**Kick-off: lift-assist arm for sacks**

Our customers' packing and mixing halls still have people lifting 25 kg sacks by hand all shift. We want a floor-mounted pneumatic lift-assist manipulator arm with a sack gripper. It carries the weight, and the operator guides it by hand. Plan for 150 a year. It is a middle-priced product. Processes and suppliers are open.

What it must do:

- Carry one filled paper sack of 25 kg, 760 x 430 x 120 mm, at 2,800 mm from its main swing axis. Sacks lie flat in close layers.
- Swing at least 120 degrees to either side of straight ahead. The first site has a walkway on the right, seen facing the machine, so there the swing must end at straight ahead. The next site must be able to remove that limit.
- Pick a sack whose top lies 250 mm above the floor, and set one down on a stack 1,500 mm high. Lift at 0.4 m/s or faster.
- Swing with no more than 30 N at the tool, and stay where it is left.
- Withstand a 200 N push at the tool at full reach against an end of the swing, and 300 N sideways on a handle.
- Grip with at least twice the sack's weight.
- If the air fails, bring the sack down under control from any height, still gripped. If the sack is lost, the tool may rise no more than 250 mm.

What it must fit:

- Clear height 3,250 mm; total mass at most 320 kg.
- Fixing within a 500 mm square of 250 mm thick concrete floor.
- Dry works air at 6 bar, up to 500 Nl/min, through a G1/2 connection. There is no electrical supply at the station.
- Indoor use in sack dust.
- EN 14238 for manually controlled load manipulating devices.

---

**What a 25 kg sack asks of the arm**

The sack weighs 245 N. I allow 22 kg for swivel and gripper, so the working load is 47 kg x 9.81 = 461 N. At 2.8 m that is 1.3 kN m. The links' own weight brings the tilting moment at the swing axis to about 2.0 kN m. A 200 N push against a stop adds 200 x 2.8 = 560 N m about the vertical. To clear a 1,500 mm stack, the gripping face must rise above about 1,615 mm.

**Rope or rigid arm, fold or trolley**

A rigid parallelogram would need about 1,365 mm of height. With 1,400 mm arms it swings 29 degrees each way and shifts the sack 178 mm in and out, and its own mass must be balanced too. A sack gripped near its middle hangs almost level, so a rope is enough.

A fixed boom with a trolley always sticks out 2.8 m. A jib of two links, 1,450 and 1,350 mm, folds by 135 degrees and brings the tool to 1.08 m from the axis. I choose the folding jib. Its first axis stands 260 mm in front of the column's centre, so it can swing 135 degrees each way.

**A lift drive that fits inside the column**

A cylinder pulling the rope directly needs 1,730 mm of stroke. Body and extended rod would then be about 3.7 m long, more than the column's height. With the rope on two falls the tool moves twice as far as the piston, and a 900 mm stroke is enough.

A 63 mm bore with a 20 mm rod has 2,803 mm² and pulls 1,682 N at 6 bar. That is 841 N at the rope, or about 750 N after a tenth for friction. The full sack balances at 3.3 bar and the empty gripper at 1.5 bar. The operator presets both for one weight of sack.

The valve on the cylinder's port reaches 100 mm from the column's axis, so the column is a 220 mm hollow section. With a 5 mm wall it weighs about 84 kg. A 10 mm wall would add about 77 kg and break the mass limit. At the cylinder's service window the tilting moment gives only about 12 MPa.

**Leading the rope across two joints**

The rope is 3 mm, 7 x 19, and breaks at 5.8 kN, over twelve times the working load; the wedge socket at its end holds 4.6 kN, about ten times. Sheaves have pitch diameters of 60 and 100 mm, at least 20 rope diameters.

A loaded rope that misses a pivot's axis turns the joint. With a pair of guide sheaves fixed to the fork, the rope would pass 54 mm from the axis at full fold and give 25 N m. I let the pair swivel in the head of the pivot pin. The rope draws it to half the joint's angle and stays within 17 mm, which gives 8 N m.

The rope runs 90 mm above the outer link's centre line at the elbow. The link is therefore cranked up 15 degrees to bring the top of the nose sheave close to that height.

**Pivots that stay where they are left**

Both joints share one fork design: 25 mm lugs, a 40 mm pin of 42CrMo4 and two opposed 32008 taper roller bearings. At the slew joint 2.0 kN m over about 160 mm loads each bearing with 12.5 kN.

The cap below each joint houses a drag brake. Disc springs press a steel bell onto a lining: 880 N x 0.4 x 38.5 mm = 13.5 N m, against the rope's 8 N m. The remaining 5.5 N m covers a column up to 2.7 mm per metre out of plumb, so the base has levelling screws.

**Links, and the blow on the stop**

The inner link is a 90 x 60 x 5 mm box on a 70 x 25 mm bar, stressed to about 37 MPa by the load. The outer link, 70 x 50 x 4 mm, sees about 45 MPa from the load and 20 MPa more from the side push.

For the walkway, a post with a rubber buffer stops the inner link 150 mm from the axis. It takes 560 / 0.15 = 3.7 kN. The arm that holds it reaches about 175 MPa with bending and twist, half the yield of S355. Two 12 mm dowels take the shear. The post pulls out after one screw is loosened; a key pin ensures that it goes back the right way round.

**Gripping paper from above**

Jaws can't get round a sack in a close layer, so the gripper uses vacuum on the top face. The pad's opening is 369 cm². At 0.25 bar it holds 920 N, 3.8 times the sack. Only then does the loaded balance switch on. Two ejectors, using 240 Nl/min of compressed air, are there to keep ahead of porous paper, and a perforated plate keeps the sack out of the chamber.

The tall frame puts the grip control 730 to 820 mm above the pad. That spares the back at the lowest layer and costs reach at the highest.

**When the air or the sack is lost**

A one-way brake on the piston rod holds 2,450 N, more than the cylinder pulls, and grips only against rising. It can therefore never carry the load in place of the floor. A lost sack speeds up the tool, and an overspeed valve shuts the brake.

When the supply fails, the sack sinks at 0.3 m/s, at most 5.5 s from the top. The 20 l reservoir gives 20 x 1.5 = 30 Nl between 5 and 3.5 bar, or 7.5 s at the ejectors' full 4 Nl/s. Check valves hold the vacuum as well. Latching stops sit on the gripper and on the column; a hold-to-run button lowers the tool. All logic is pneumatic.

**Plate and tube at 150 a year**

This volume doesn't pay for casting dies or moulds. The structure is laser-cut plate and sawn tube in S355 and S235, welded and powder-coated. Bearing seats are bored after welding, because welding moves them. Pins, caps and sheaves are turned. Cylinder, valves, ejectors and bearings are bought.

**Hoses, assembly and service**

A 13 mm bore air hose and a conduit with seven 4 mm tubes follow the links. A spring balancer carries their loop and keeps part of its weight off the gripper.

The lift drive is built under the head and lowered into the column with it. Then come inner link, outer link, gripper and rope. A new rope is reeved from the nose and wedged at the upper rear window. The cylinder tilts out through the lower one.

**Check against the brief**

- 25 kg at 2,800 mm: met; 750 N available, 461 N needed.
- Swing: met, 135 degrees each way. Walkway limit: missed. The removable stop ends the inner link's swing at straight ahead, but the outer link can still fold to the right, over the walkway. Before release, a second removable stop, at the elbow, must prevent that fold; near straight ahead the tool then reaches only far out, and how far the arm may fold behind the column has to be worked out.
- Heights: the pad travels from 45 to 1,775 mm, so the lift is enough. Handling at the top is missed: on a 1,500 mm stack the grip control hangs above 2.3 m. On a stack of about 1,150 mm it hangs at 2.0 m, which I take as the limit from the floor; above that a platform is needed. The brief has none, so before release a second grip control must go on a handle, at most 2,000 - 1,615 = 385 mm above the pad. The pull stays where it is put, so how two controls can set and release one grip has to be worked out.
- Speed: laid out for 0.5 m/s; to be tested.
- Swing force: up to 20 N for one joint at full fold; to be tested with both moving. Vertical guiding may take 45 N, a tenth of the load; on the way down the one-way throttle adds to this, the more the faster the sack is pushed, which is to be tested with the throttle set.
- Staying put: 13.5 N m of friction against the rope's 8 N m if the column is plumb; to be tested with the pull of the hoses.
- 200 N push at full reach: met by calculation at the site stop, 175 MPa in its arm; the rubber stops at the ends of the full swing, the elbow's own stop and the one to be added there, which takes 200 x 1.35 = 270 N m, are to be tested. 300 N on a handle: about 60 MPa in the handle itself; the frame and stem behind it are to be tested.
- Grip: met, 3.8 times the sack at lift-off and still 2.2 times at 0.15 bar, where a failing vacuum makes the arm set the sack down; leakage through each customer's paper is to be tested.
- Air failure: to be tested. Lost sack: estimated rise 0.13 to 0.18 m; to be tested.
- Height: met, 2,921 mm. Mass: estimated at 245 to 280 kg; to be weighed.
- Floor: the size is met, 450 mm plate with anchors 170 mm deep. Their hold has to be worked out for the site's concrete, whose grade the buyer must give.
- Air: about 180 Nl/min for lifting plus 240 for vacuum; to be measured. The G1/2 inlet is met, and nothing is electrical.
- Dust: the pivots' and the swivel's bearings are sealed, shielded or housed. The sheaves' ball bearings are still listed as open 6000 and 6202 and must be ordered with seals (2RS); to be proved in use.
- EN 14238: to be assessed.
- Cost: not costed.

Still open: a load stopped on its way down may run on by up to 0.16 m, because shut-in air is soft. That can crush a hand, so a one-way throttle in the blocking valve's port to the regulator slows the guided descent, while air for lifting passes freely. It is set through the lower window; the safe speed has to be found by test before release, and setting down takes longer. From 0.3 instead of 0.5 m/s the lowering still runs on by 0.16 x 0.3 / 0.5 = 0.10 m, so it must keep to that safe speed too; below 0.3 x 5.5 / 7.5 = 0.22 m/s this takes a larger reservoir. The model still lacks the second removable stop at the elbow and the second grip control, and still has the 20 l reservoir. Near the top the gripper brushes the hose hanger aside; where the balancer must hang to clear it has to be worked out before release. A different sack weight needs a new balance setting.

design.py (build123d, millimetres) builds the pieces and their assembly, and ends with product, the parts list, where each made piece names the folder of its shop programs. Its other words: bodies: what moves as one, the first standing still; joins: how the copies of a body hold; joints: a tree, each at 0 in the pose drawn; after: joints that move first; holds_by: the pair that keeps a setting, or hand, or load; stops: copies that meet at the end of a range; couples: gears, screws, belts and cables; cables: drawn only; order: each copy with the way it comes from, and how far; show: about six seconds of the product at work; stands: false if it is held, hung or bolted down; mounted: what a wall, door or bench holds; comes_out: pulls right out; slack: loose by nature, but captive; carries: the load of its use; yearly: how many are made in a year; spec: the ratings, loads, sizes and flows of such a product; drives: what moves each axis; tools: tool points with their payload; harnesses: wires and cables with their ends, holds and runs, cut to length; tolerances: datums, sizes and fits that matter, by piece. Part 1 of 5:

FILE: design.py
"""Column-mounted pneumatic rope balancer, 25 kg at 2800 mm, with a vacuum sack gripper."""

import math

from build123d import *


X, Y, Z = Vector(1, 0, 0), Vector(0, 1, 0), Vector(0, 0, 1)
ON_BASE = (Align.CENTER, Align.CENTER, Align.MIN)
FLIP = Rot(180, 0, 0)
ROOT2 = math.sqrt(2)

# Threads: ISO metric coarse, and ISO 228 pipe threads
M4, M5, M6, M8, M10, M12, M16, M20, M24, M25 = 4, 5, 6, 8, 10, 12, 16, 20, 24, 25
G18, G14, G38, G12, G1 = 9.73, 13.16, 16.66, 20.96, 33.25
PITCH = {M4: 0.7, M5: 0.8, M6: 1, M8: 1.25, M10: 1.5, M12: 1.75, M16: 2, M20: 2.5, G18: 0.907, G14: 1.337, G38: 1.337, G12: 1.814, G1: 2.309}
FINE_PITCH = 1.5
CLEAR = {M4: 4.5, M5: 5.5, M6: 6.6, M8: 9, M10: 11, M12: 13.5, M16: 16.5, M20: 22}
NUT = {M4: (7, 3.2), M5: (8, 4.7), M6: (10, 5.2), M8: (13, 6.8), M10: (16, 8.4), M12: (18, 10.8), M16: (24, 14.8), M20: (30, 18)}  # across flats, height
WASHER = {M8: (8.4, 16, 1.6), M10: (10.5, 20, 2), M12: (13, 24, 2.5), M16: (17, 30, 3), M20: (21, 37, 3)}  # bore, outside, thickness

# Axes
SLEW_OFFSET = 260  # the slew axis stands before the column's centre
JIB_Z = 2805
INNER_LENGTH, OUTER_LENGTH = 1450, 1350
SLEW_ANGLE, ELBOW_ANGLE = -77, 109  # from straight ahead
FOLD = 135  # what a fork allows each way; while the site stop is in, it ends the slew at straight ahead
PAD_Z, PAD_LOWEST, PAD_HIGHEST = 795, 45, 1775  # the stop collars on the guide rods end the lift; a site may set it lower
STROKE, FALLS = 900, 2
PAYLOAD_KG, SACK = 25, (760, 430, 120)

# Column
COLUMN, COLUMN_WALL, COLUMN_TOP = 220, 5, 2690
BASE, BASE_T, BASE_OPENING, ANCHOR_PITCH, ANCHOR_L = 450, 20, 180, 370, 70
LEVELLING_SCREWS, LEVELLING_L = [(x, y) for x in (-ANCHOR_PITCH / 2, ANCHOR_PITCH / 2) for y in (-130, 130)], 40  # they set the column plumb before it is grouted
GUSSET_W, GUSSET_H, GUSSET_T = 100, 200, 10
FLANGE, FLANGE_T, FLANGE_OPENING = 300, 15, 212
COLUMN_LENGTH = COLUMN_TOP - FLANGE_T - BASE_T
HEAD_SCREWS = [(x, y) for x in (-130, 130) for y in (-130, -45, 45, 130)]
HEAD_DOWELS, DOWEL = [(-130, 0), (130, 0)], 10
WINDOW_W, WINDOW_CUTS, WINDOW_PITCH = 115, 6, 65  # a row of hole-saw cuts, as no mill takes the column
ROPE_WINDOW_Z, CYLINDER_WINDOW_Z = 2415, 1365  # the rope is changed through one, the cylinder is tilted out through the other
COVER_W, COVER_H, COVER_T = 180, 480, 2
COVER_SCREWS = [(x, y) for x in (-78, 78) for y in (-200, 0, 200)]
AXLE_HOLE, AXLE_HOLE_Z = 25, 2400  # the yoke's axle is drawn through it
HATCH_AT, HATCH_W = (25, 340), 140  # the breather is set, locked and cleaned through this hand hole
HATCH_SCREWS = [(x, y) for x in (-55, 55) for y in (-55, 55)]

# Pivots: both forks have the same lugs, bearings, seals, caps and rope guides
LUG_D, LUG_T, LUG_W, LUG_TAIL, LUG_BLEND = 120, 25, 70, 185, 40
TAPER_BORE, TAPER_OD, TAPER_T, TAPER_CUP = 40, 68, 19, 14.5  # ISO 355 bearing 32008
SEAL_OD, SEAL_W = 62, 7  # DIN 3760
SEAT_DEPTH = 17
PRESS, BALL_PRESS = 0.03, 0.012  # interference of the taper cups (N7) and of the ball bearings (M7, k6)
CONE_PROUD = TAPER_T - SEAT_DEPTH
SLEW_GAP, ELBOW_GAP = (-75, 50), (-45, 45)  # between the lugs, from the links' centre line
HUB_PLAY = 1
PIN_D, PIN_HEAD_D, PIN_HEAD_T, PIN_THREAD = 39.99, 52, 3, 13
SHIELD_T = 0.3
PIN_SEAT = CONE_PROUD + SHIELD_T
PIN_RELIEF_D, PIN_RELIEF_W = 37.6, 4
CROSS_PIN = 8
CAP_D, CAP_RIM, CAP_H, CAP_TIP_D, CAP_PCD, CAP_SEAT = 116, 11, 36, 36, 100, 10
NIPPLE_ANGLE, NIPPLE_Z, NIPPLE_THREAD, GREASE_WAY = 120, SEAL_W + 0.5, 8, 3  # feeds the upper bearing above its seal, and spent grease leaves past the shield; the lower one is packed for life
GUIDE_D, GUIDE_TOP, GUIDE_COVER_T = 116, 13, 4
BUSH_BORE, BUSH_OD, BUSH_L, BUSH_FLANGE, BUSH_FLANGE_T = 20, 23, 16.5, 30, 1.5  # ISO 3547
BUSH = (BUSH_BORE, BUSH_OD, BUSH_L, BUSH_FLANGE, BUSH_FLANGE_T)
BUSH_SEAT_DEPTH = 17
SHOULDER_D, SHOULDER_L, SHOULDER_HEAD, SHOULDER_HEAD_H, SHOULDER_THREAD = 8, 16, 13, 5.5, 11  # ISO 7379
PIN_TOP = PIN_SEAT + PIN_HEAD_T
GUIDE_UNDERSIDE, GUIDE_FLOAT = PIN_TOP + BUSH_FLANGE_T, 0.5
COUNTERBORE = 11  # for an M6 cap screw

# Drag brake in each bearing cap: 880 N at a friction of 0.4 on a radius of 38.5 give 13 N m, against the 8 N m with which the rope turns a fully folded joint
LINING_ID, LINING_OD, LINING_T = 70, 84, 3
BRAKE_BORE, BRAKE_WALL, BRAKE_T, BRAKE_WEAR, BRAKE_ROOM = 61, 3, 4, 1.5, 1.2
BRAKE_FLOOR = PIN_SEAT + PIN_THREAD + BRAKE_WEAR
DRIVE_PIN, DRIVE_PIN_L, DRIVE_PIN_PROUD, DRIVE_PIN_HOLE, DRIVE_PINS = 6, 16, 4.5, 6.2, [(-12, 0), (12, 0)]
DRIVE_PIN_DEPTH = DRIVE_PIN_L - DRIVE_PIN_PROUD + 2.5
DISC_OD, DISC_ID, DISC_T, DISC_FREE, DISC_SQUEEZE = 40, 20.4, 1, 2.3, 0.65  # DIN 2093 C 40
DISC_H = DISC_FREE - DISC_SQUEEZE
PRESSER_Z, PRESSER_T, PRESSER_PILOT = BRAKE_FLOOR + BRAKE_T + 2 * DISC_H, 3, 8
CAP_ROOM = PRESSER_Z + PRESSER_T + 2 * DISC_SQUEEZE

# Rope and sheaves
ROPE_D, GROOVE_R, GROOVE_DEPTH, GROOVE_FLANK = 3, 1.7, 4.5, 22
GUIDE_PITCH_D, GUIDE_SHEAVE_W, GUIDE_STACK = 60, 12, 14  # 20 rope diameters
LOAD_PITCH_D, LOAD_SHEAVE_W = 100, 18
GUIDE_BEARING, LOAD_BEARING = (10, 26, 8, 15.1), (15, 35, 11, 21.4)  # 6000 and 6202: bore, outside, width, inner ring
CIRCLIP_GROOVE_D, CIRCLIP_GROOVE_W = 37, 1.6  # DIN 472
GUIDE_SPREAD = 33.5
SHEAVE_PLAY = 0.5  # lets a sheave with its collars in between welded cheeks, or into the bell's slot
KEEPER_OFFSET, KEEPER_L = 41, 55  # along and across: the M8 keeper, tight in one cheek, clears the rim by 1 mm; it is backed out to change the rope
AXLE_D, AXLE_HEAD, AXLE_HEAD_H, AXLE_THREAD, AXLE_PLAY = 12, 18, 8, 16, 0.1  # ISO 7379
ROPE_OVER_LUG = GUIDE_TOP + GUIDE_STACK / 2
ANCHOR_STUD, ANCHOR_BODY, ANCHOR_T, ANCHOR_WALL, ANCHOR_ROOF, ANCHOR_POCKET = 32, 95, 10, 4, 10, 45  # wedge socket
WEDGE_ANGLE, WEDGE_L, WEDGE_DRAW, ROPE_TAIL, TAIL_OFFSET = 15, 25, 10, 30, 4

# Head
HEAD_Z = COLUMN_TOP + FLANGE_T
CHEEK_T, CHEEK_FRONT, CHEEK_BACK = 10, 110, 130
HEAD_SHEAVE_Z = JIB_Z + SLEW_GAP[1] + LUG_T + ROPE_OVER_LUG - LOAD_PITCH_D / 2
STOP_ARM_X, STOP_ARM_W, STOP_ARM_T, STOP_ARM_SCREWS = 90, 54, 15, (-105, -42)
STOP_DOWEL, STOP_DOWELS = 12, (-132, -15)  # they take the stop's blow in shear
SLEW_STOP_R, SLEW_STOP_Z = 150, -40

# Stops
BUFFER_D, BUFFER_T = 50, 20
STOP_PAD_L, STOP_PAD_H = 60, 35
STOP_BLOCK, STOP_BLOCK_L, STOP_BLOCK_AT, STOP_THREAD, STOP_POST = 40, 55, 23, 18, 32
STOP_SOCKET_OD, STOP_SOCKET_L, STOP_SOCKET_LAND, STOP_SOCKET, STOP_SPIGOT, STOP_LIFT = 45, 27, 6, 25, 24.8, 220
STOP_SEAT = Vector(STOP_ARM_X, -SLEW_OFFSET - SLEW_STOP_R, HEAD_Z + STOP_SOCKET_L)
STOP_POST_H = JIB_Z + SLEW_STOP_Z - STOP_BLOCK / 2 - STOP_SEAT.Z
KEY_PIN_Z, KEYWAY_W, KEYWAY_FLOOR = -7, 6, 8  # the post seats only with its buffer toward the jib
KEYWAY_END = KEY_PIN_Z + 1
STRIKER, STRIKER_L = 50, 30
BUMPER_D, BUMPER_H, BUMPER_STUD = 50, 25, 15
ELBOW_STOP = (208, 130, -20)
ANGLE_T, ANGLE_R, ANGLE_W, ANGLE_TOP, ANGLE_PIN_Z, ANGLE_PIN, ANGLE_PIN_L = 8, 12, 70, 32, 20, 5, 14
ELBOW_STOP_X = ELBOW_STOP[0] + STOP_BLOCK_AT + ANGLE_W / 2
SPACER_D, SPACER_WALL, SPACER_HOLE = 16, 2.5, 16.5

# Links
INNER_W, INNER_H, INNER_WALL, INNER_HUB_D = 60, 90, 5, 70
INNER_END, END_PLATE_T = INNER_LENGTH - 82, 6
STOP_PAD_T = (LUG_W - INNER_W) / 2
OUTER_W, OUTER_H, OUTER_WALL, OUTER_HUB_D = 50, 70, 4, 60
CRANK_X, CRANK_ANGLE, CRANK_END = 1040, 15, 1255
CRANK_LENGTH = (CRANK_END - CRANK_X) / math.cos(math.radians(CRANK_ANGLE))
NOSE_R, NOSE_T, NOSE_H, NOSE_TOP, NOSE_TAPER, NOSE_PLATE_T = 52, 4, 40, 97, 17, 6
NOSE_ROOT = OUTER_LENGTH - CRANK_END - END_PLATE_T
NOSE_LEG = (NOSE_ROOT - NOSE_R * math.sin(math.radians(NOSE_TAPER))) / math.cos(math.radians(NOSE_TAPER))
NOSE_SCREWS = [(30, 0), (-8, 30), (-8, -30)]
BELL_D, BELL_H, BELL_BOWL, BELL_TIP_D = 88, 66, 27, 40
BELL_AXLE, BELL_SLOT_DEPTH, BELL_SLOT_END, NOSE_AXLE_L = 18, 53, 2, 70
ROPE_BUSH_D, ROPE_BUSH_HEAD, ROPE_BUSH_THREAD, ROPE_BUSH_BORE, ROPE_BUSH_MOUTH = 34, 7, 11, 12, 22  # the flare bends the rope as gently as a guide sheave
ROPE_BUSH_RELIEF, BELL_THREAD = (21.7, 2.5), ROPE_BUSH_THREAD + 2.5
NOSE_COVER_T, NOSE_COVER_LIFT = 3, 10  # 1 mm over the sheave's rim
HANGER_X, HANGER_HOLE_Z, HANGER_HOLE = CRANK_END + END_PLATE_T / 2, 10, 6
CRANK_VENT, CRANK_VENT_AT = 10, (208, 17)
CRANK_LUG_X, CRANK_LUG_L, CRANK_LUG_H = 160, 36, 20

# Hose bundles, their clips and the spring balancer that carries their loop
BUNDLE_D = 20  # the air hose, and the conduit of the pilot tubes
CLIP_SPREAD, CLIP_H, CLIP_W = 16, 28, 20
COLUMN_CLIPS = [(5, 2330), (-20, 1850), (-40, 1480)]
INNER_CLIPS, OUTER_CLIPS = (360, 610, 860, 1030), (430, 660)
TIES_X, TIE_DROP, TIE_W, TIE_T, TIE_MOUNT_T, TIE_SCREW_Y = (1205, 1250), 100, 7.6, 1.8, 4, -12
BALANCER_D, BALANCER_T, BALANCER_TIP, BALANCER_Z, BALANCER_TURN = 112, 44, 81, -106, 38
CORD_BALL_Z, HANGER_Z, HANGER_WAY = -496, -592, X.rotate(Axis.Y, 50).rotate(Axis.Z, 40)
SLEEVE_DROP, SLEEVE_L, SLEEVE_WAY = 140, 60, X.rotate(Axis.Y, 30).rotate(Axis.Z, 52)
SHACKLE_WIRE, SHACKLE_R, SHACKLE_LEG, BALANCER_EYE_R = 5, 7.5, 28, 9

# Lift drive in the column: ISO 15552 cylinder, 63 bore, with a rod brake on its head
CYL_BORE, CYL_SQUARE, CYL_CAP, CYL_SCREWS, CYL_COLLAR, CYL_ROD, CYL_NECK, CYL_BRAKE = 63, 75, 40.5, 56.5, 45, 20, 37, 90
CYL_THREAD = 42  # ordered 10 longer than the standard's 32: washers, sleeve and lock nut take 38.2
BONDED_SEAL = (17.28, 23.8, 2.03)  # G3/8: bore, outside, thickness
CYL_LENGTH, CYL_BARREL = STROKE + 121 + CYL_BRAKE, CYL_SQUARE - 3
CYL_Z = 1430
CYL_PLATE_W, CYL_PLATE_T, CYL_PLATE_SCREWS = 96, 15, (-22, 22)
CROSSHEAD_T, CROSSHEAD_ARM = 12, 44
GUIDE_ROD_D, ROD_SEAT, ROD_LEAD_IN, RODS = BUSH_BORE, 6, 0.5, [(-70, -28), (70, 28)]
GUIDE_ROD_Z = CYL_Z + CYL_PLATE_T - ROD_SEAT
GUIDE_ROD_L = COLUMN_TOP + ROD_SEAT - GUIDE_ROD_Z
ROD_SLEEVE_D, ROD_SLEEVE_WALL, ROD_SLEEVE_L, ROD_FLOAT = 22, 2.5, CROSSHEAD_T + 0.6, 1  # the crosshead floats on the piston rod
LIFT_COLLAR_D, LIFT_COLLAR_H, LIFT_BUFFER_H = 40, 15, 12
YOKE_W, YOKE_AXLE = 60, 86
ROD_OUT = STROKE - (PAD_Z - PAD_LOWEST) / FALLS
ROD_SLEEVE_Z = CYL_Z + CYL_NECK + ROD_OUT + WASHER[M16][2]
YOKE_Z = ROD_SLEEVE_Z + ROD_SLEEVE_L - CROSSHEAD_T
LIFT_BUFFER_Z = YOKE_Z - (PAD_HIGHEST - PAD_Z) / FALLS - BUSH_FLANGE_T - LIFT_BUFFER_H

# Air equipment on the column
SHEET_T, SHEET_R = 2, 2
CONTROL_BOX, CONTROL_BOX_Z = (200, 400, 82), 1600
CONTROL_POSTS = [(x, y) for x in (-86, 86) for y in (-150, 180)]
PORT_Z = 24  # tube axes above a box's floor
DISTRIBUTOR_AT, MAIN_AT, SELECTOR_AT, PILOTS_AT = (0, -95), (-62, 10), (60, 20), [(-25, 160), (48, 160)]
SIGNAL_HOLE_AT, WALL_HOLE, KNOB_D = (-70, -48), 24, 28
COLUMN_STOP_Y, LOWERING_Y, COLUMN_BUTTON_Z = -50, -115, 63  # in reach from the floor wherever the gripper stands
SUPPLY_X, MONITOR_X, PILOT_X, AIR_X = -64, -30, 12, 60
SERVICE_UNIT_AT, RESERVOIR_AT, RESERVOIR_D, RESERVOIR_L = (10, 1060), (35, 540), 206, 660
SERVICE_SCREWS, RESERVOIR_SCREWS = [(-30, 40), (30, 40)], [(x, y) for x in (-45, 75) for y in (-350, 350)]
POWER_TUBE, PILOT_TUBE = 10, 4
TUBE_BORE = {POWER_TUBE: 8, PILOT_TUBE: 2.5, BUNDLE_D: 13}

# Gripper, from where the stem's axis meets the pad's face
HANG_X, HANG_Y = -16, 34  # its centre of mass: the rope hangs over it, and the pad's long axis lies under it
PAD_L, PAD_W, PAD_TOP, RIM_H, RIM_T, ROOF_T = 370, 200, 68, 50, 3, 4
SEAL_H, SEAL_BAND, LEDGE_T, LEDGE_LIP = 25, 30, 4, 10
SEAL_SQUEEZE = 6.5  # the vacuum draws the sack this far into the foam
RIM_SEAM = 0.5
BOSS_D, BOSS_L, PAD_PCD = 18, PAD_TOP - ROOF_T - SEAL_H, 58
LIMITER_T, LIMITER_HOLE, LIMITER_GRID = 4, 10, 20
SOCKET_D, SOCKET_H, SOCKET_DIP, SOCKET_BORE, SOCKET_THREAD = 40, 14, 26, 30.75, 19
GROMMET_D, GROMMET_HOLE, GROMMET_LIP = 54, 48, 4
SCREEN_H, CHECK_VALVE_H = 4, 14
SENSE_AT, SENSE_MOUTH = (-4, -52), Vector(128, 0, 15)
VENT_AT, VENT_H = (18, 80), 46
FOOT_D, FOOT_T = 80, 6
STEM, STEM_WALL, STEM_PLAY = 25, 2.5, 0.4
BEAM, BEAM_WALL, BEAM_TOP, BEAM_FRONT = 40, 3, 665, -32
STEM_FROM, STEM_TO = PAD_TOP + FOOT_T, BEAM_TOP - BEAM
FRAME, FRAME_WALL, FRAME_X, FRAME_Y, FRAME_LOW, FRAME_RIGHT = 25, 1.5, -225, 144, 185, 96
FRAME_HIGH, FRAME_FACE = BEAM_TOP - FRAME / 2, FRAME_Y - FRAME / 2
FRAME_TIE_Z = 550  # a cable tie here holds the air hose in its loop, and keeps its pull off the hose tail
WEB_T, WEB_LOW, WEB_HIGH = 4, 152, 232
STEM_COLLAR_T, STEM_COLLAR_H = 4, 45
HANDLE_D, HANDLE_WALL, HANDLE_R = 28, 1.5, 65
HANDLE_X, HANDLE_Y, HANDLE_LOW, HANDLE_HIGH = 290, 104, 155, 700
HANDLE_PLUG_D, HANDLE_PLUG_L = HANDLE_D - 2 * HANDLE_WALL - 0.2, 12
CLAMPS_X, CLAMP_T, CLAMP_SCREW, CLAMP_SLIT, CLAMP_EAR = (-130, 80), 15, 21, 1, 12
CLAMP_W = 2 * (FRAME_FACE - HANDLE_Y)
CLAMP_PLATE_W, CLAMP_PLATE_T, CLAMP_PLATE_SCREWS = 44, 4, (-14, 14)
EJECTOR_X, EJECTOR_Y, EJECTOR_LOW, EJECTOR_TOP = 120, -20, 137, 335
EJECTOR_W, EJECTOR_BODY_W, EJECTOR_DEPTH, EJECTOR_CAP = 74, 48, 56, 8
EJECTOR_SCREWS, EJECTOR_INLET = (215, 295), 170
EJECTOR_END_SCREWS = [(-18, -22), (18, 22)]
BRACKET_T, BRACKET_FRONT, BRACKET_BACK, BRACKET_LOW, BRIDGE_Z = 5, -48, 40, 133, 336
BRACKET_X = EJECTOR_X - EJECTOR_W / 2
HANDLE_ENDS = (BRACKET_X, 1)
ELBOW_A, ELBOW_B, ELBOW_THREAD, PIPE_GRIP = 38, 52, 19, 17  # EN 10242 A4 street elbow, G1
SILENCER_X, SILENCER_Z = EJECTOR_X - (ELBOW_A + ELBOW_B - PIPE_GRIP), EJECTOR_TOP + ELBOW_B - PIPE_GRIP - ELBOW_A
SILENCER_D, SILENCER_L, SILENCER_NECK, ELBOW_SLOT = 54, 97, 12, 52
VALVE_BOX, VALVE_BOX_AT = (116, 276, 47), (-57, 46, 542)
VALVE_BOX_POSTS = [(5, 97), (-45, 97), (0, -126)]
TAB_T, TAB_W, TAB_L, TAB_H, TAB_LUG_T, TAB_SCREWS = 3, 34, 104, 36, 6, [(21, -9), (21, 9)]
TAB_Z = BEAM_TOP - BEAM / 2
STAY_T, STAY_Z = 10, VALVE_BOX_AT[2] + VALVE_BOX_POSTS[2][1]
RIVET_NUT_HOLE = 7
RIVET_NUT_D = 5  # thread
RIVET_NUT_BODY = 6.9  # body diameter
RIVET_NUT_HEAD = 7.9  # head diameter
RIVET_NUT_HT = 0.6  # head thickness
RIVET_NUT_L = 12.5  # whole length before setting
RIVET_NUT_TL = 5.5  # threaded length, at the far end
RIVET_NUT_NECK = 5.6  # bore of the thin-walled neck
STRAP_T, STRAP_SCREWS, VACUUM_VALVE_AT = 5, (460, 488), (-52, 474)
SPIGOT_D, SPIGOT_H, SPIGOT_PILOT, SPIGOT_BEAD, COUPLING_Z, COUPLING_HOLE = 32, 38, 20, 5, 20, 12.5
SPIGOT_PLATE = (48, 60, 8)
SPIGOT_Z = BEAM_TOP + SPIGOT_PLATE[2]
SWIVEL, SWIVEL_CORNER, SWIVEL_BLOCK_H, SWIVEL_H, SWIVEL_NECK_D, SWIVEL_ROOF = 64, 8, 84, 96, 62, 20
SPINDLE_D, SPINDLE_HEAD_D, SPINDLE_HEAD_H, SWIVEL_BUSH_OD = 15, 44, 32, 17
THRUST_OD, THRUST_H = 28, 9  # ISO 104 bearing 51102
SWIVEL_RANGE, EYE_SCREW_Z = 180, 18
SPINDLE_LIFT = 1.2
SPINDLE_NUT, SPINDLE_NUT_H, NUT_PIN, NUT_PIN_Z, PUNCH_HOLE = 22, 18, 4, 15, 6
NUT_SLOTS, NUT_SLOT_W, NUT_SLOT_DEPTH = 3, 4.8, 6
EYE_OD, EYE_ID, EYE_H, EYE_SHANK = 54, 30, 26, 20.5  # DIN 580 M12
ROPE_END_L = 62

# Bought valves: body (long, wide, high), screw holes, and push-in ports (mouth, way out, tube)
DISTRIBUTOR = dict(body=(170, 26, 38), screws=[(-45, 0), (15, 0)], ports={
    "in": ((SUPPLY_X, -30, PORT_Z), -Y, POWER_TUBE), "tool": ((30, -24, 14), -Y, PILOT_TUBE), "lift": ((35, 30, 12), Y, POWER_TUBE),
    "empty": ((-3, 24, 30), Y, PILOT_TUBE), "loaded": ((70, 24, 30), Y, PILOT_TUBE), "stop": ((14, 24, 30), Y, PILOT_TUBE)})
MAIN_REGULATOR = dict(body=(54, 54, 56), screws=[(-21, -21), (21, 21)], ports={
    "in": ((44, 0, 12), X, POWER_TUBE), "out": ((0, 0, -17), -Z, POWER_TUBE), "pilot": ((8, 38, 22), Y, PILOT_TUBE)})
PILOT_REGULATOR = dict(body=(56, 40, 36), screws=[(-22, 12), (22, 12)], ports={
    "in": ((22, -31, 30), -Y, PILOT_TUBE), "out": ((-10, -31, 10), -Y, PILOT_TUBE)})
SELECTOR = dict(body=(44, 32, 32), screws=[(-14, -8), (14, -8)], ports={
    "empty": ((0, 27, 10), Y, PILOT_TUBE), "loaded": ((14, 27, 10), Y, PILOT_TUBE), "out": ((-14, 27, 22), Y, PILOT_TUBE), "signal": ((0, -27, PORT_Z), -Y, PILOT_TUBE),
    "signal on": ((-33, 4, PORT_Z), -X, PILOT_TUBE)})
BLOCKING_VALVE = dict(body=(48, 30, 50), screws=[], ports={
    "in": ((-8, 32, 40), Y, POWER_TUBE), "lower": ((8, 32, 42), Y, PILOT_TUBE), "run": ((-18, 32, 24), Y, PILOT_TUBE), "lower on": ((16, -26, 42), -Y, PILOT_TUBE)})
SET_DOWN_VALVE = dict(body=(30, 24, 34), screws=[], ports={"in": ((-8, -23, 27), -Y, PILOT_TUBE), "out": ((8, 23, 24), Y, PILOT_TUBE)})
OVERSPEED_VALVE = dict(body=(44, 40, 24), screws=[(-11, 0), (11, 0)], ports={
    "loaded": ((33, 13, 12), X, PILOT_TUBE), "run": ((33, 0, 12), X, PILOT_TUBE), "brake": ((33, -13, 12), X, PILOT_TUBE),
    "valve": ((15, -31, 16), -Y, PILOT_TUBE), "sense": ((-5, -31, 8), -Y, PILOT_TUBE)})
OVERSPEED_X, TUBE_CLIPS, TUBE_CLIP_TOP, TUBE_CLIP_PITCH, TUBE_CLIP_X, TUBE_CLIP_H = 35, 6, 1230, 150, 18, 5
SIGNALS = ("feed", "works", "set down", "loaded", "lower", "run")  # the logic's tubes in the pilot conduit; a seventh, "ready", joins the two stop buttons
GRIP_LOGIC = dict(body=(108, 66, 40), screws=[(-12, -16), (30, 10)], ports={
    "grip feed": ((28, 44, 22), Y, PILOT_TUBE), "grip": ((42, 44, 22), Y, PILOT_TUBE), "reset feed": ((-22, 44, 22), Y, PILOT_TUBE), "reset": ((-8, 44, 22), Y, PILOT_TUBE),
    "sense": ((-44, -20, -11), -Z, PILOT_TUBE), "vent": ((-28, -20, -11), -Z, PILOT_TUBE), "vacuum": ((-5, 10, -11), -Z, PILOT_TUBE), "ready": ((2, -44, 18), -Y, PILOT_TUBE),
    **{name: ((24 - 11 * (n // 3), -44, 10 + 12 * (n % 3)), -Y, PILOT_TUBE) for n, name in enumerate(SIGNALS)}})
VACUUM_SWITCH = dict(body=(24, 44, 24), screws=[(0, -16), (0, 16)], ports={})  # ported through its foot
LOGIC_SHELF_L, LOGIC_SHELF_T, VACUUM_SWITCHES_AT = 54, 14, [(-41, 60), (10, 60)]
GRIP_LOGIC_AT, PULL_X, RESET_X, CONNECTOR_Y, CONNECTOR_TILT, VACUUM_GAUGE_Y, WHISTLE_Y, PULL_TURN = (0, -28), 35, -15, -108, 40, -10, -46, 20
TOOL_STOP_Y, TOOL_STOP_Z = -108, 20  # low on the valve box, facing the operator
HAND_VALVE_Z, HAND_VALVE_NECK, HAND_VALVE_PORTS = SHEET_T + 22, 22, [(-7, 0, -42), (7, 0, -42)]


def polar(radius, degrees):
    return radius * math.cos(math.radians(degrees)), radius * math.sin(math.radians(degrees))


def facing(at, z_dir, x_dir=None):
    return Location(Plane(origin=at, z_dir=z_dir, x_dir=x_dir))


# Where the groups stand
WORLD = Location()
HEAD = Pos(0, -SLEW_OFFSET, JIB_Z) * Rot(0, 0, -90)
INNER = HEAD * Rot(0, 0, SLEW_ANGLE)
ELBOW = INNER * Pos(INNER_LENGTH, 0, 0)
OUTER = ELBOW * Rot(0, 0, ELBOW_ANGLE)
NOSE = OUTER * Pos(OUTER_LENGTH, 0, NOSE_TOP - NOSE_PLATE_T)
TOOL = Pos(NOSE.position.X - HANG_X, NOSE.position.Y - HANG_Y, PAD_Z)
LEFT_FACE = facing((-COLUMN / 2, 0, 0), -X, -Y)
BACK_FACE = facing((0, COLUMN / 2, 0), Y, -X)
FRONT_FACE = facing((0, -COLUMN / 2, 0), -Y, X)
RIGHT_FACE = facing((COLUMN / 2, 0, 0), X, Y)
WINDOWS = [BACK_FACE * Pos(0, z) for z in (ROPE_WINDOW_Z, CYLINDER_WINDOW_Z)]
HATCH = RIGHT_FACE * Pos(*HATCH_AT)
CONTROLS = LEFT_FACE * Pos(0, CONTROL_BOX_Z)
SERVICE_UNIT = BACK_FACE * Pos(-SERVICE_UNIT_AT[0], SERVICE_UNIT_AT[1])
RESERVOIR = BACK_FACE * Pos(-RESERVOIR_AT[0], RESERVOIR_AT[1])
TOOL_BOX = facing(VALVE_BOX_AT, -X, -Y)


# ---------------------------------------------------------------- features


def boss(d, at, along, length, mode=Mode.ADD):
    with Locations(facing(at, along)):
        Cylinder(d / 2, length, align=ON_BASE, mode=mode)


def drill(d, at, along, depth):
    boss(d, at, along, depth, Mode.SUBTRACT)


def tap(d, at, along, depth):
    """A blind thread; its core hole goes three pitches deeper."""
    drill(d, at, along, depth)
    drill(round(d - PITCH[d], 1), at, along, depth + 3 * PITCH[d])


def hexagon(across, at, along, length, mode=Mode.ADD):
    with BuildSketch(Plane(facing(at, along))) as flats:
        RegularPolygon(across / 2, 6, major_radius=False)
    extrude(flats.sketch, length, mode=mode)


def spin(*outline, mode=Mode.ADD):
    """Revolves a half section of (radius, z) corners about z."""
    with BuildSketch(Plane.XZ) as half:
        with BuildLine():
            Polyline(*outline, close=True)
        make_face()
    revolve(half.sketch, Axis.Z, mode=mode)


def holes(d, places):
    with Locations(*places):
        Circle(d / 2, mode=Mode.SUBTRACT)


def box_section(w, h, wall, start, end):
    """EN 10219 hollow section along x."""
    with BuildSketch(Plane.YZ.offset(start)) as section:
        RectangleRounded(w, h, 2 * wall)
        RectangleRounded(w - 2 * wall, h - 2 * wall, wall, mode=Mode.SUBTRACT)
    extrude(section.sketch, end - start)


def saw_cut(x, lean, keep):
    """A cut through the x axis that leans toward +x as it rises."""
    split(bisect_by=Plane((x, 0, 0), z_dir=X.rotate(Axis.Y, lean)), keep=keep)


def channel(plane, width, height, t, r, length):
    """Sheet folded to a U, open toward the plane's y."""
    with BuildSketch(plane) as section:
        with Locations((0, height)):
            RectangleRounded(width, 2 * height, r + t)
            RectangleRounded(width - 2 * t, 2 * (height - t), r, mode=Mode.SUBTRACT)
        Rectangle(width, 2 * height, mode=Mode.INTERSECT)
    extrude(section.sketch, length / 2, both=True)


def tray(length, width, height):
    corner = 2 * (SHEET_T + SHEET_R)
    channel(Plane.XZ, length, height, SHEET_T, SHEET_R, width - corner)
    channel(Plane.YZ, width, height, SHEET_T, SHEET_R, length - corner)


def angle_bracket(reach, height, t, r, width):
    """Sheet folded to an L, with its legs along y and z."""
    channel(Plane((0, reach, 0), x_dir=Y, z_dir=X), 2 * reach, height, t, r, width)
    split(bisect_by=Plane.XZ.offset(-reach))


def shifted(at, places):
    return [(at[0] + x, at[1] + y) for x, y in places]


# ---------------------------------------------------------------- column


def make_base_plate():
    with BuildPart() as plate:
        with BuildSketch():
            RectangleRounded(BASE, BASE, 25)
            holes(CLEAR[M20], GridLocations(ANCHOR_PITCH, ANCHOR_PITCH, 2, 2).locations)
            holes(M16, LEVELLING_SCREWS)
            Circle(BASE_OPENING / 2, mode=Mode.SUBTRACT)
        extrude(amount=BASE_T)
    return plate.part


def make_gusset():
    with BuildPart() as gusset:
        with BuildSketch():
            Polygon((10, 0), (GUSSET_W, 0), (GUSSET_W, 20), (20, GUSSET_H), (0, GUSSET_H), (0, 10), align=None)
        extrude(amount=GUSSET_T)
    return gusset.part


COLUMN_CLIP_PLACES = [FRONT_FACE * Pos(x, z) * Rot(0, 0, 90) for x, z in COLUMN_CLIPS]
COVER_SCREW_PLACES = [window * Pos(x, y) for window in WINDOWS for x, y in COVER_SCREWS] + [HATCH * Pos(x, y) for x, y in HATCH_SCREWS]
WINDOW_CUT_PLACES = [window * cut for window in WINDOWS for cut in GridLocations(0, WINDOW_PITCH, 1, WINDOW_CUTS)] + [HATCH]
UNIT_SCREW_PLACES = [SERVICE_UNIT * Pos(x, y) for x, y in SERVICE_SCREWS] + [RESERVOIR * Pos(x, y) for x, y in RESERVOIR_SCREWS]
CONTROL_POST_PLACES = [CONTROLS * Pos(x, y) for x, y in CONTROL_POSTS]
PLATE_SCREW_PLACES = [RIGHT_FACE * Pos(y, CYL_Z + CYL_PLATE_T / 2) for y in CYL_PLATE_SCREWS]


def make_column_tube():
    with BuildPart() as tube:
        with BuildSketch(Plane.XY.offset(BASE_T)):
            RectangleRounded(COLUMN, COLUMN, 2 * COLUMN_WALL)
            RectangleRounded(COLUMN - 2 * COLUMN_WALL, COLUMN - 2 * COLUMN_WALL, COLUMN_WALL, mode=Mode.SUBTRACT)
        extrude(amount=COLUMN_LENGTH)
        with Locations(*WINDOW_CUT_PLACES):
            Hole(WINDOW_W / 2, COLUMN_WALL)
        with Locations(RIGHT_FACE * Pos(0, AXLE_HOLE_Z)):
            Hole(AXLE_HOLE / 2, COLUMN_WALL)
        with Locations(*PLATE_SCREW_PLACES):
            Hole(CLEAR[M10] / 2, COLUMN_WALL)
        with Locations(*COLUMN_CLIP_PLACES):
            Hole(M4 / 2, COLUMN_WALL)
        with Locations(*COVER_SCREW_PLACES, *CONTROL_POST_PLACES, *UNIT_SCREW_PLACES):
            Hole(M5 / 2, COLUMN_WALL)
        with Locations(CONTROLS * Pos(*MAIN_AT), CONTROLS * Pos(*SIGNAL_HOLE_AT)):
            Hole(WALL_HOLE / 2, COLUMN_WALL)
    return tube.part


def make_column_flange():
    with BuildPart() as flange:
        with BuildSketch():
            RectangleRounded(FLANGE, FLANGE, 10)
            RectangleRounded(FLANGE_OPENING, FLANGE_OPENING, 10, mode=Mode.SUBTRACT)
            holes(M12, HEAD_SCREWS)
            holes(DOWEL, HEAD_DOWELS)
        extrude(amount=FLANGE_T)
    return flange.part


def make_service_cover():
    with BuildPart() as cover:
        with BuildSketch():
            RectangleRounded(COVER_W, COVER_H, 6)
            holes(CLEAR[M5] + 0.5, COVER_SCREWS)
        extrude(amount=COVER_T)
    return cover.part


def make_hatch_cover():
    with BuildPart() as cover:
        with BuildSketch():
            RectangleRounded(HATCH_W, HATCH_W, 6)
            holes(CLEAR[M5] + 0.5, HATCH_SCREWS)
        extrude(amount=COVER_T)
    return cover.part


# ---------------------------------------------------------------- head and pivots


def rod_seats(z, out):
    with Locations(*[facing((x, y, z), out) for x, y in RODS]):
        CounterSinkHole(GUIDE_ROD_D / 2, GUIDE_ROD_D / 2 + ROD_LEAD_IN, ROD_SEAT, 90)


def make_head_plate():
    with BuildPart() as plate:
        with BuildSketch():
            RectangleRounded(FLANGE, FLANGE, 10)
            holes(CLEAR[M12], HEAD_SCREWS)
            holes(DOWEL, HEAD_DOWELS)
            holes(M12, [(STOP_ARM_X, y) for y in STOP_ARM_SCREWS])
            holes(STOP_DOWEL, [(STOP_ARM_X, y) for y in STOP_DOWELS])
            holes(CLEAR[M10], RODS)
            holes(CLEAR[M8], [(0, -LOAD_PITCH_D / 2)])  # rope anchor
            holes(20, [(0, LOAD_PITCH_D / 2)])  # running rope
        extrude(amount=FLANGE_T)
        rod_seats(0, -Z)
    return plate.part


def make_head_cheek():
    axle, front = HEAD_SHEAVE_Z - HEAD_Z, CHEEK_FRONT - SLEW_OFFSET
    top = JIB_Z + SLEW_GAP[1] + LUG_T - 8 - HEAD_Z
    with BuildPart() as cheek:
        with BuildSketch() as side:
            Polygon((front, 0), (CHEEK_BACK, 0), (CHEEK_BACK, 25), (60, axle + 56), (10, axle + 56), (-50, top), (front, top), align=None)
            fillet(side.vertices().filter_by(lambda corner: corner.Y > 0), 10)
            holes(AXLE_D, [(0, axle)])
            holes(M8, [(KEEPER_OFFSET, axle + KEEPER_OFFSET)])
        extrude(amount=CHEEK_T)
    return cheek.part


def make_head_web():
    with BuildPart() as web:
        Box(LUG_W, SLEW_GAP[1] - SLEW_GAP[0], CHEEK_T, align=ON_BASE)
    return web.part


NIPPLE_WAY = X.rotate(Axis.Z, NIPPLE_ANGLE)
NIPPLE_SEAT = NIPPLE_WAY * LUG_D / 2 + Z * NIPPLE_Z


def fork_lug(cap_screws):
    """A lug with its outer face up: the bearing's cup sits on a shoulder, the lip seal below it."""
    with BuildPart() as lug:
        with BuildSketch() as outline:
            Circle(LUG_D / 2)
            Rectangle(LUG_TAIL, LUG_W, align=(Align.MAX, Align.CENTER))
            fillet(outline.vertices().filter_by(lambda corner: -LUG_D / 2 < corner.X < 0), LUG_BLEND)
        extrude(amount=LUG_T)
        with Locations((0, 0, LUG_T)):
            CounterBoreHole(SEAL_OD / 2, (TAPER_OD - PRESS) / 2, SEAT_DEPTH)
        chamfer(lug.faces().sort_by(Axis.Z)[-1].inner_wires()[0].edges(), 0.5)
        if cap_screws:
            for angle in (0, 120, 240):
                tap(M6, (*polar(CAP_PCD / 2, angle), LUG_T), -Z, 14)
        else:
            tap(M6, NIPPLE_SEAT, -NIPPLE_WAY, NIPPLE_THREAD)
            drill(GREASE_WAY, NIPPLE_SEAT, -NIPPLE_WAY, LUG_D / 2)
    return lug.part


def make_upper_lug():
    return fork_lug(cap_screws=False)


def make_lower_lug():
    return fork_lug(cap_screws=True)


def pin_span(gap):
    return gap[1] - gap[0] + 2 * (LUG_T + PIN_SEAT)


def pivot_pin(gap):
    span, r, head = pin_span(gap), PIN_D / 2, PIN_HEAD_D / 2 - 0.03
    end = -span - PIN_THREAD
    with BuildPart() as pin:
        spin((0, end), (r - 1.2, end), (r, end + 1.2), (r, -span), (PIN_RELIEF_D / 2, -span), (PIN_RELIEF_D / 2, PIN_RELIEF_W - span), (r, PIN_RELIEF_W - span),
             (r, 0), (head, 0), (head, PIN_HEAD_T - 0.5), (head - 0.5, PIN_HEAD_T), (0, PIN_HEAD_T))
        drill(CROSS_PIN, (0, -r, -gap[1] - LUG_T - PIN_SEAT), Y, PIN_D)
        drill(BUSH_OD, (0, 0, PIN_HEAD_T), -Z, BUSH_SEAT_DEPTH)
        chamfer(pin.faces().sort_by(Axis.Z)[-1].inner_wires()[0].edges(), 0.5)
        tap(M6, (0, 0, PIN_HEAD_T - BUSH_SEAT_DEPTH), -Z, SHOULDER_THREAD + 2)
        for x, y in DRIVE_PINS:
            drill(DRIVE_PIN, (x, y, end), Z, DRIVE_PIN_DEPTH)
    return pin.part


def make_slew_pin():
    return pivot_pin(SLEW_GAP)


def make_elbow_pin():
    return pivot_pin(ELBOW_GAP)


def make_bearing_cap():
    r, rim, wall, disc = CAP_D / 2, LINING_OD / 2 + BRAKE_ROOM, BRAKE_BORE / 2 + BRAKE_WALL + BRAKE_ROOM, DISC_OD / 2 + BRAKE_ROOM
    over_rim, over_floor = LINING_T + BRAKE_T + BRAKE_ROOM, BRAKE_FLOOR + BRAKE_T + BRAKE_ROOM
    with BuildPart() as cap:
        spin((M8 / 2, CAP_ROOM), (disc, CAP_ROOM), (disc, over_floor), (wall, over_floor), (wall, over_rim), (rim, over_rim), (rim, 0), (r, 0), (r, CAP_RIM),
             (CAP_TIP_D / 2, CAP_H), (M8 / 2, CAP_H))
        with Locations((0, 0, CAP_H)), PolarLocations(CAP_PCD / 2, 3):
            CounterBoreHole(CLEAR[M6] / 2, COUNTERBORE / 2, CAP_H - CAP_SEAT)
    return cap.part


def make_brake_bell():
    """Turns with the pivot pin, slides on its two drive pins, and reaches round the lock nut to the lining on the lug."""
    bore, wall, rim, top = BRAKE_BORE / 2, BRAKE_BORE / 2 + BRAKE_WALL, LINING_OD / 2, BRAKE_FLOOR + BRAKE_T
    with BuildPart() as bell:
        spin((PRESSER_PILOT / 2, BRAKE_FLOOR), (bore, BRAKE_FLOOR), (bore, LINING_T + 2), (LINING_ID / 2, LINING_T), (rim, LINING_T), (rim, LINING_T + BRAKE_T),
             (wall, LINING_T + BRAKE_T), (wall, top - 1), (wall - 1, top), (PRESSER_PILOT / 2, top))
        for x, y in DRIVE_PINS:
            drill(DRIVE_PIN_HOLE, (x, y, top), -Z, BRAKE_T)
    return bell.part


def make_brake_presser():
    """Centres the disc springs, and turns on the tip of the adjusting screw."""
    r, guide, pilot, step, tip = DISC_OD / 2, DISC_ID / 2 - 0.2, PRESSER_PILOT / 2 - 0.05, -1.5 * DISC_H, -2 * DISC_H - BRAKE_T + 1
    with BuildPart() as presser:
        spin((0, tip), (pilot - 0.5, tip), (pilot, tip + 0.5), (pilot, step), (guide, step), (guide, 0), (r, 0), (r, PRESSER_T), (0, PRESSER_T))
    return presser.part


def make_guide_base():
    """Swivels in the pin's head. The rope draws it to half the joint's angle, and so passes close to the axis at any fold."""
    r, journal, tip = GUIDE_D / 2, BUSH_BORE / 2, GUIDE_UNDERSIDE - BUSH_L
    bore, pocket, seat = CLEAR[SHOULDER_D] / 2, SHOULDER_HEAD / 2 + 0.5, PIN_TOP - BUSH_SEAT_DEPTH + SHOULDER_L - GUIDE_FLOAT
    with BuildPart() as base:
        spin((bore, tip), (journal - 0.5, tip), (journal, tip + 0.5), (journal, GUIDE_UNDERSIDE), (r, GUIDE_UNDERSIDE), (r, GUIDE_TOP - 1), (r - 1, GUIDE_TOP),
             (pocket, GUIDE_TOP), (pocket, seat), (bore, seat))
        with Locations((0, -GUIDE_SPREAD, GUIDE_TOP), (0, GUIDE_SPREAD, GUIDE_TOP)):
            Hole(M6 / 2)
    return base.part


def make_guide_cover():
    with BuildPart() as cover:
        with BuildSketch():
            Circle(GUIDE_D / 2)
            holes(CLEAR[M6], [(0, -GUIDE_SPREAD), (0, GUIDE_SPREAD)])
        extrude(amount=GUIDE_COVER_T)
    return cover.part


def sheave(pitch_d, width, bearing, circlip=False):
    root = (pitch_d - ROPE_D) / 2
    rim, seat, half = root + GROOVE_DEPTH, (bearing[1] - BALL_PRESS) / 2, width / 2
    across, back = polar(GROOVE_R, GROOVE_FLANK)
    flank = root + GROOVE_R - back
    mouth = across + (rim - flank) * math.tan(math.radians(GROOVE_FLANK))
    with BuildPart() as wheel:
        spin((seat - 2, -half), (rim - 0.5, -half), (rim, 0.5 - half), (rim, half - 0.5), (rim - 0.5, half), (seat + 0.5, half), (seat, half - 0.5),
             (seat, -bearing[2] / 2), (seat - 2, -bearing[2] / 2))
        with BuildSketch(Plane.XZ):
            with BuildLine():
                ThreePointArc((flank, -across), (root, 0), (flank, across))
                Polyline((flank, across), (rim, mouth), (rim, -mouth), (flank, -across))
            make_face()
        revolve(axis=Axis.Z, mode=Mode.SUBTRACT)
        if circlip:
            drill(CIRCLIP_GROOVE_D, (0, 0, bearing[2] / 2), Z, CIRCLIP_GROOVE_W)
    return wheel.part


def make_guide_sheave():
    return sheave(GUIDE_PITCH_D, GUIDE_SHEAVE_W, GUIDE_BEARING)


def make_load_sheave():
    return sheave(LOAD_PITCH_D, LOAD_SHEAVE_W, LOAD_BEARING, circlip=True)


def collar(bearing, stack, hole):
    """Two of these grip a bearing's inner ring between the cheeks."""
    bore, seat, flange = hole / 2, bearing[0] / 2, bearing[0] / 2 + 2
    tip, length = 0.5 - bearing[2] / 2, (stack - bearing[2]) / 2
    with BuildPart() as ring:
        spin((bore, tip), (seat - 0.4, tip), (seat, tip + 0.4), (seat, 0), (flange, 0), (flange, length), (bore, length))
    return ring.part


def make_guide_collar():
    return collar(GUIDE_BEARING, GUIDE_STACK, CLEAR[M6])


def make_load_collar():
    return collar(LOAD_BEARING, LUG_W - SHEAVE_PLAY, AXLE_D + AXLE_PLAY)


def make_nose_collar():
    return ring(GUIDE_BEARING[0] + AXLE_PLAY, GUIDE_BEARING[0] + 4, (GUIDE_STACK - GUIDE_BEARING[2]) / 2)


# ---------------------------------------------------------------- stops


def make_stop_arm():
    front, back, half = STOP_SEAT.Y + STOP_SOCKET_LAND, STOP_DOWELS[1] + 20, STOP_ARM_W / 2
    with BuildPart() as arm:
        with BuildSketch() as outline:
            Polygon((-half, front), (half, front), (half, back), (-half, back), align=None)
            fillet(outline.vertices().group_by(Axis.Y)[-1], 12)
            holes(CLEAR[M12], [(0, y) for y in STOP_ARM_SCREWS])
            holes(STOP_DOWEL, [(0, y) for y in STOP_DOWELS])
            holes(STOP_SOCKET_OD, [(0, STOP_SEAT.Y)])
        extrude(amount=STOP_ARM_T)
    return arm.part


def make_stop_socket():
    with BuildPart() as socket:
        Cylinder(STOP_SOCKET_OD / 2, STOP_SOCKET_L, align=ON_BASE)
        Hole(STOP_SOCKET / 2)
        drill(M8, (0, 0, STOP_SOCKET_L / 2), -Y, STOP_SOCKET_OD / 2)
        drill(ANGLE_PIN, (0, 0, STOP_SOCKET_L + KEY_PIN_Z), X, STOP_SOCKET_OD / 2)
    return socket.part


def make_stop_post():
    """Clamped in the arm's socket; where the jib may use its whole slew, it is pulled out."""
    r, spigot, tip = STOP_POST / 2, STOP_SPIGOT / 2, 1 - STOP_SOCKET_L
    with BuildPart() as post:
        spin((0, tip), (spigot - 1, tip), (spigot, tip + 1), (spigot, 0), (r, 0), (r, STOP_POST_H), (0, STOP_POST_H))
        with BuildSketch(Plane.YZ.offset(KEYWAY_FLOOR)):
            SlotCenterPoint((0, tip), (0, KEYWAY_END), KEYWAY_W)
        extrude(amount=r, mode=Mode.SUBTRACT)
    return post.part


def make_stop_pad():
    """Lies flush with the flat bar's edge, so that the whole face of the site stop's buffer bears."""
    with BuildPart() as pad:
        Box(STOP_PAD_L, STOP_PAD_H, STOP_PAD_T, align=ON_BASE)
    return pad.part


def make_stop_block():
    with BuildPart() as block:
        Box(STOP_BLOCK, STOP_BLOCK, STOP_BLOCK_L, align=ON_BASE)
        drill(M12, (0, 0, 0), Z, STOP_THREAD)
        r = CLEAR[M12] / 2
        spin((0, STOP_THREAD - 0.6 * r), (r, STOP_THREAD), (r, STOP_BLOCK_L), (0, STOP_BLOCK_L), mode=Mode.SUBTRACT)
    return block.part


ANGLE_LOW = ELBOW_STOP[2] - STOP_BLOCK / 2 - ANGLE_T
ANGLE_REACH = ELBOW_STOP[1] + STOP_BLOCK / 2 + 6 - OUTER_W / 2


def make_stop_angle():
    with BuildPart() as angle:
        angle_bracket(ANGLE_REACH, ANGLE_TOP - ANGLE_LOW, ANGLE_T, ANGLE_R, ANGLE_W)
        drill(CLEAR[M10], (0, 0, -ANGLE_LOW), Y, ANGLE_T)
        drill(ANGLE_PIN, (0, 0, ANGLE_PIN_Z - ANGLE_LOW), Y, ANGLE_T)
    return angle.part


STRIKER_FACE = facing((0, 0, 0), X + Z)


def make_striker():
    with BuildPart() as striker:
        Box(2 * STRIKER_L, STRIKER, STRIKER)
        saw_cut(0, -45, Keep.BOTTOM)
        tap(M10, (0, 0, 0), -X - Z, BUMPER_STUD + 2)
    return striker.part


# ---------------------------------------------------------------- links


def hub(d, gap):
    with BuildPart() as sleeve:
        with BuildSketch(Plane.XY.offset(gap[0] + HUB_PLAY)):
            Circle(d / 2)
            Circle(TAPER_BORE / 2, mode=Mode.SUBTRACT)
        extrude(amount=gap[1] - gap[0] - 2 * HUB_PLAY)
        chamfer(sleeve.edges().filter_by(GeomType.CIRCLE), 1)
        drill(CROSS_PIN, (0, -d / 2, 0), Y, d)
    return sleeve.part


def make_inner_hub():
    return hub(INNER_HUB_D, SLEW_GAP)


def make_outer_hub():
    return hub(OUTER_HUB_D, ELBOW_GAP)


INNER_START, OUTER_START = 22, 20  # the coped ends keep a land for the weld


def make_inner_tube():
    with BuildPart() as tube:
        box_section(INNER_W, INNER_H, INNER_WALL, INNER_START, INNER_END)
        Cylinder(INNER_HUB_D / 2, INNER_H, mode=Mode.SUBTRACT)
    return tube.part


def make_inner_bar():
    """The flat bar under the inner link runs on into the elbow's lower lug."""
    with BuildPart() as bar:
        with BuildSketch():
            with Locations((INNER_START, 0)):
                Rectangle(INNER_LENGTH - LUG_TAIL - INNER_START, LUG_W, align=(Align.MIN, Align.CENTER))
            Circle(INNER_HUB_D / 2, mode=Mode.SUBTRACT)
        extrude(amount=LUG_T)
        for x in INNER_CLIPS:
            tap(M4, (x, 0, 0), Z, 9)
        for x in TIES_X:
            tap(M4, (x, TIE_SCREW_Y, 0), Z, 9)
    return bar.part

def make_inner_end_plate():
    with BuildPart() as plate:
        with BuildSketch():
            RectangleRounded(INNER_W - 4, INNER_H - 4, 2 * INNER_WALL - 2)
            holes(6, [(0, 12 - INNER_H / 2)])  # vent
        extrude(amount=END_PLATE_T)
    return plate.part


def make_outer_tube():
    with BuildPart() as tube:
        box_section(OUTER_W, OUTER_H, OUTER_WALL, OUTER_START, CRANK_X + OUTER_H)
        saw_cut(CRANK_X, -CRANK_ANGLE / 2, Keep.BOTTOM)
        Cylinder(OUTER_HUB_D / 2, OUTER_H, mode=Mode.SUBTRACT)
        drill(CLEAR[M10], (ELBOW_STOP_X, OUTER_W / 2, 0), -Y, OUTER_W)
        drill(SPACER_HOLE, (ELBOW_STOP_X, -OUTER_W / 2, 0), Y, OUTER_WALL)
        drill(ANGLE_PIN, (ELBOW_STOP_X, OUTER_W / 2, ANGLE_PIN_Z), -Y, OUTER_WALL)
        for x in OUTER_CLIPS:
            drill(M4, (x, 0, -OUTER_H / 2), Z, OUTER_WALL)
    return tube.part


def make_crush_tube():
    return ring(SPACER_D - 2 * SPACER_WALL, SPACER_D, OUTER_W - OUTER_WALL)


def make_crank_tube():
    with BuildPart() as tube:
        box_section(OUTER_W, OUTER_H, OUTER_WALL, -OUTER_H, CRANK_LENGTH + OUTER_H)
        saw_cut(0, CRANK_ANGLE / 2, Keep.TOP)
        saw_cut(CRANK_LENGTH, CRANK_ANGLE, Keep.BOTTOM)
        drill(CRANK_VENT, (CRANK_VENT_AT[0], -OUTER_W / 2, CRANK_VENT_AT[1]), Y, OUTER_WALL)
    return tube.part


def make_crank_lug():
    """A second eye for the spring balancer."""
    half = CRANK_LUG_L / 2
    with BuildPart() as lug:
        with BuildSketch() as outline:
            Polygon((-half, 0), (-8, -CRANK_LUG_H), (8, -CRANK_LUG_H), (half, 0), align=None)
            fillet(outline.vertices().group_by(Axis.Y)[0], 3)
            holes(HANGER_HOLE, [(0, -CRANK_LUG_H / 2)])
        extrude(amount=END_PLATE_T)
    return lug.part


def make_crank_end_plate():
    half, low = OUTER_W / 2 + 3, HANGER_HOLE_Z + 9
    with BuildPart() as plate:
        with BuildSketch() as outline:
            Polygon((-half, NOSE_TOP), (-half, low), (-12, low), (-8, HANGER_HOLE_Z - 10), (8, HANGER_HOLE_Z - 10), (12, low), (half, low), (half, NOSE_TOP), align=None)
            fillet(outline.vertices(), 3)
            holes(HANGER_HOLE, [(0, HANGER_HOLE_Z)])
        extrude(amount=END_PLATE_T)
    return plate.part


def make_nose_band():
    with BuildPart() as band:
        with BuildSketch():
            with BuildLine():
                bow = CenterArc((0, 0), NOSE_R - NOSE_T / 2, -90 - NOSE_TAPER, 180 + 2 * NOSE_TAPER)
                PolarLine(bow @ 0, NOSE_LEG, 180 - NOSE_TAPER)
                PolarLine(bow @ 1, NOSE_LEG, 180 + NOSE_TAPER)
            trace(line_width=NOSE_T)
        extrude(amount=NOSE_H, dir=Z)
    return band.part


def make_nose_plate():
    radius = NOSE_R - NOSE_T - 0.1
    x, y = polar(radius, 90 + NOSE_TAPER)
    root = y - (NOSE_ROOT + x) * math.tan(math.radians(NOSE_TAPER))
    with BuildPart() as plate:
        with BuildSketch():
            with BuildLine():
                ThreePointArc((x, -y), (radius, 0), (x, y))
                Polyline((x, y), (-NOSE_ROOT, root), (-NOSE_ROOT, -root), (x, -y))
            make_face()
            with Locations((-GUIDE_PITCH_D / 2, 0)):
                RectangleRounded(62, GUIDE_STACK + SHEAVE_PLAY, 1, mode=Mode.SUBTRACT)
            holes(CLEAR[M6], NOSE_SCREWS)
        extrude(amount=NOSE_PLATE_T)
    return plate.part
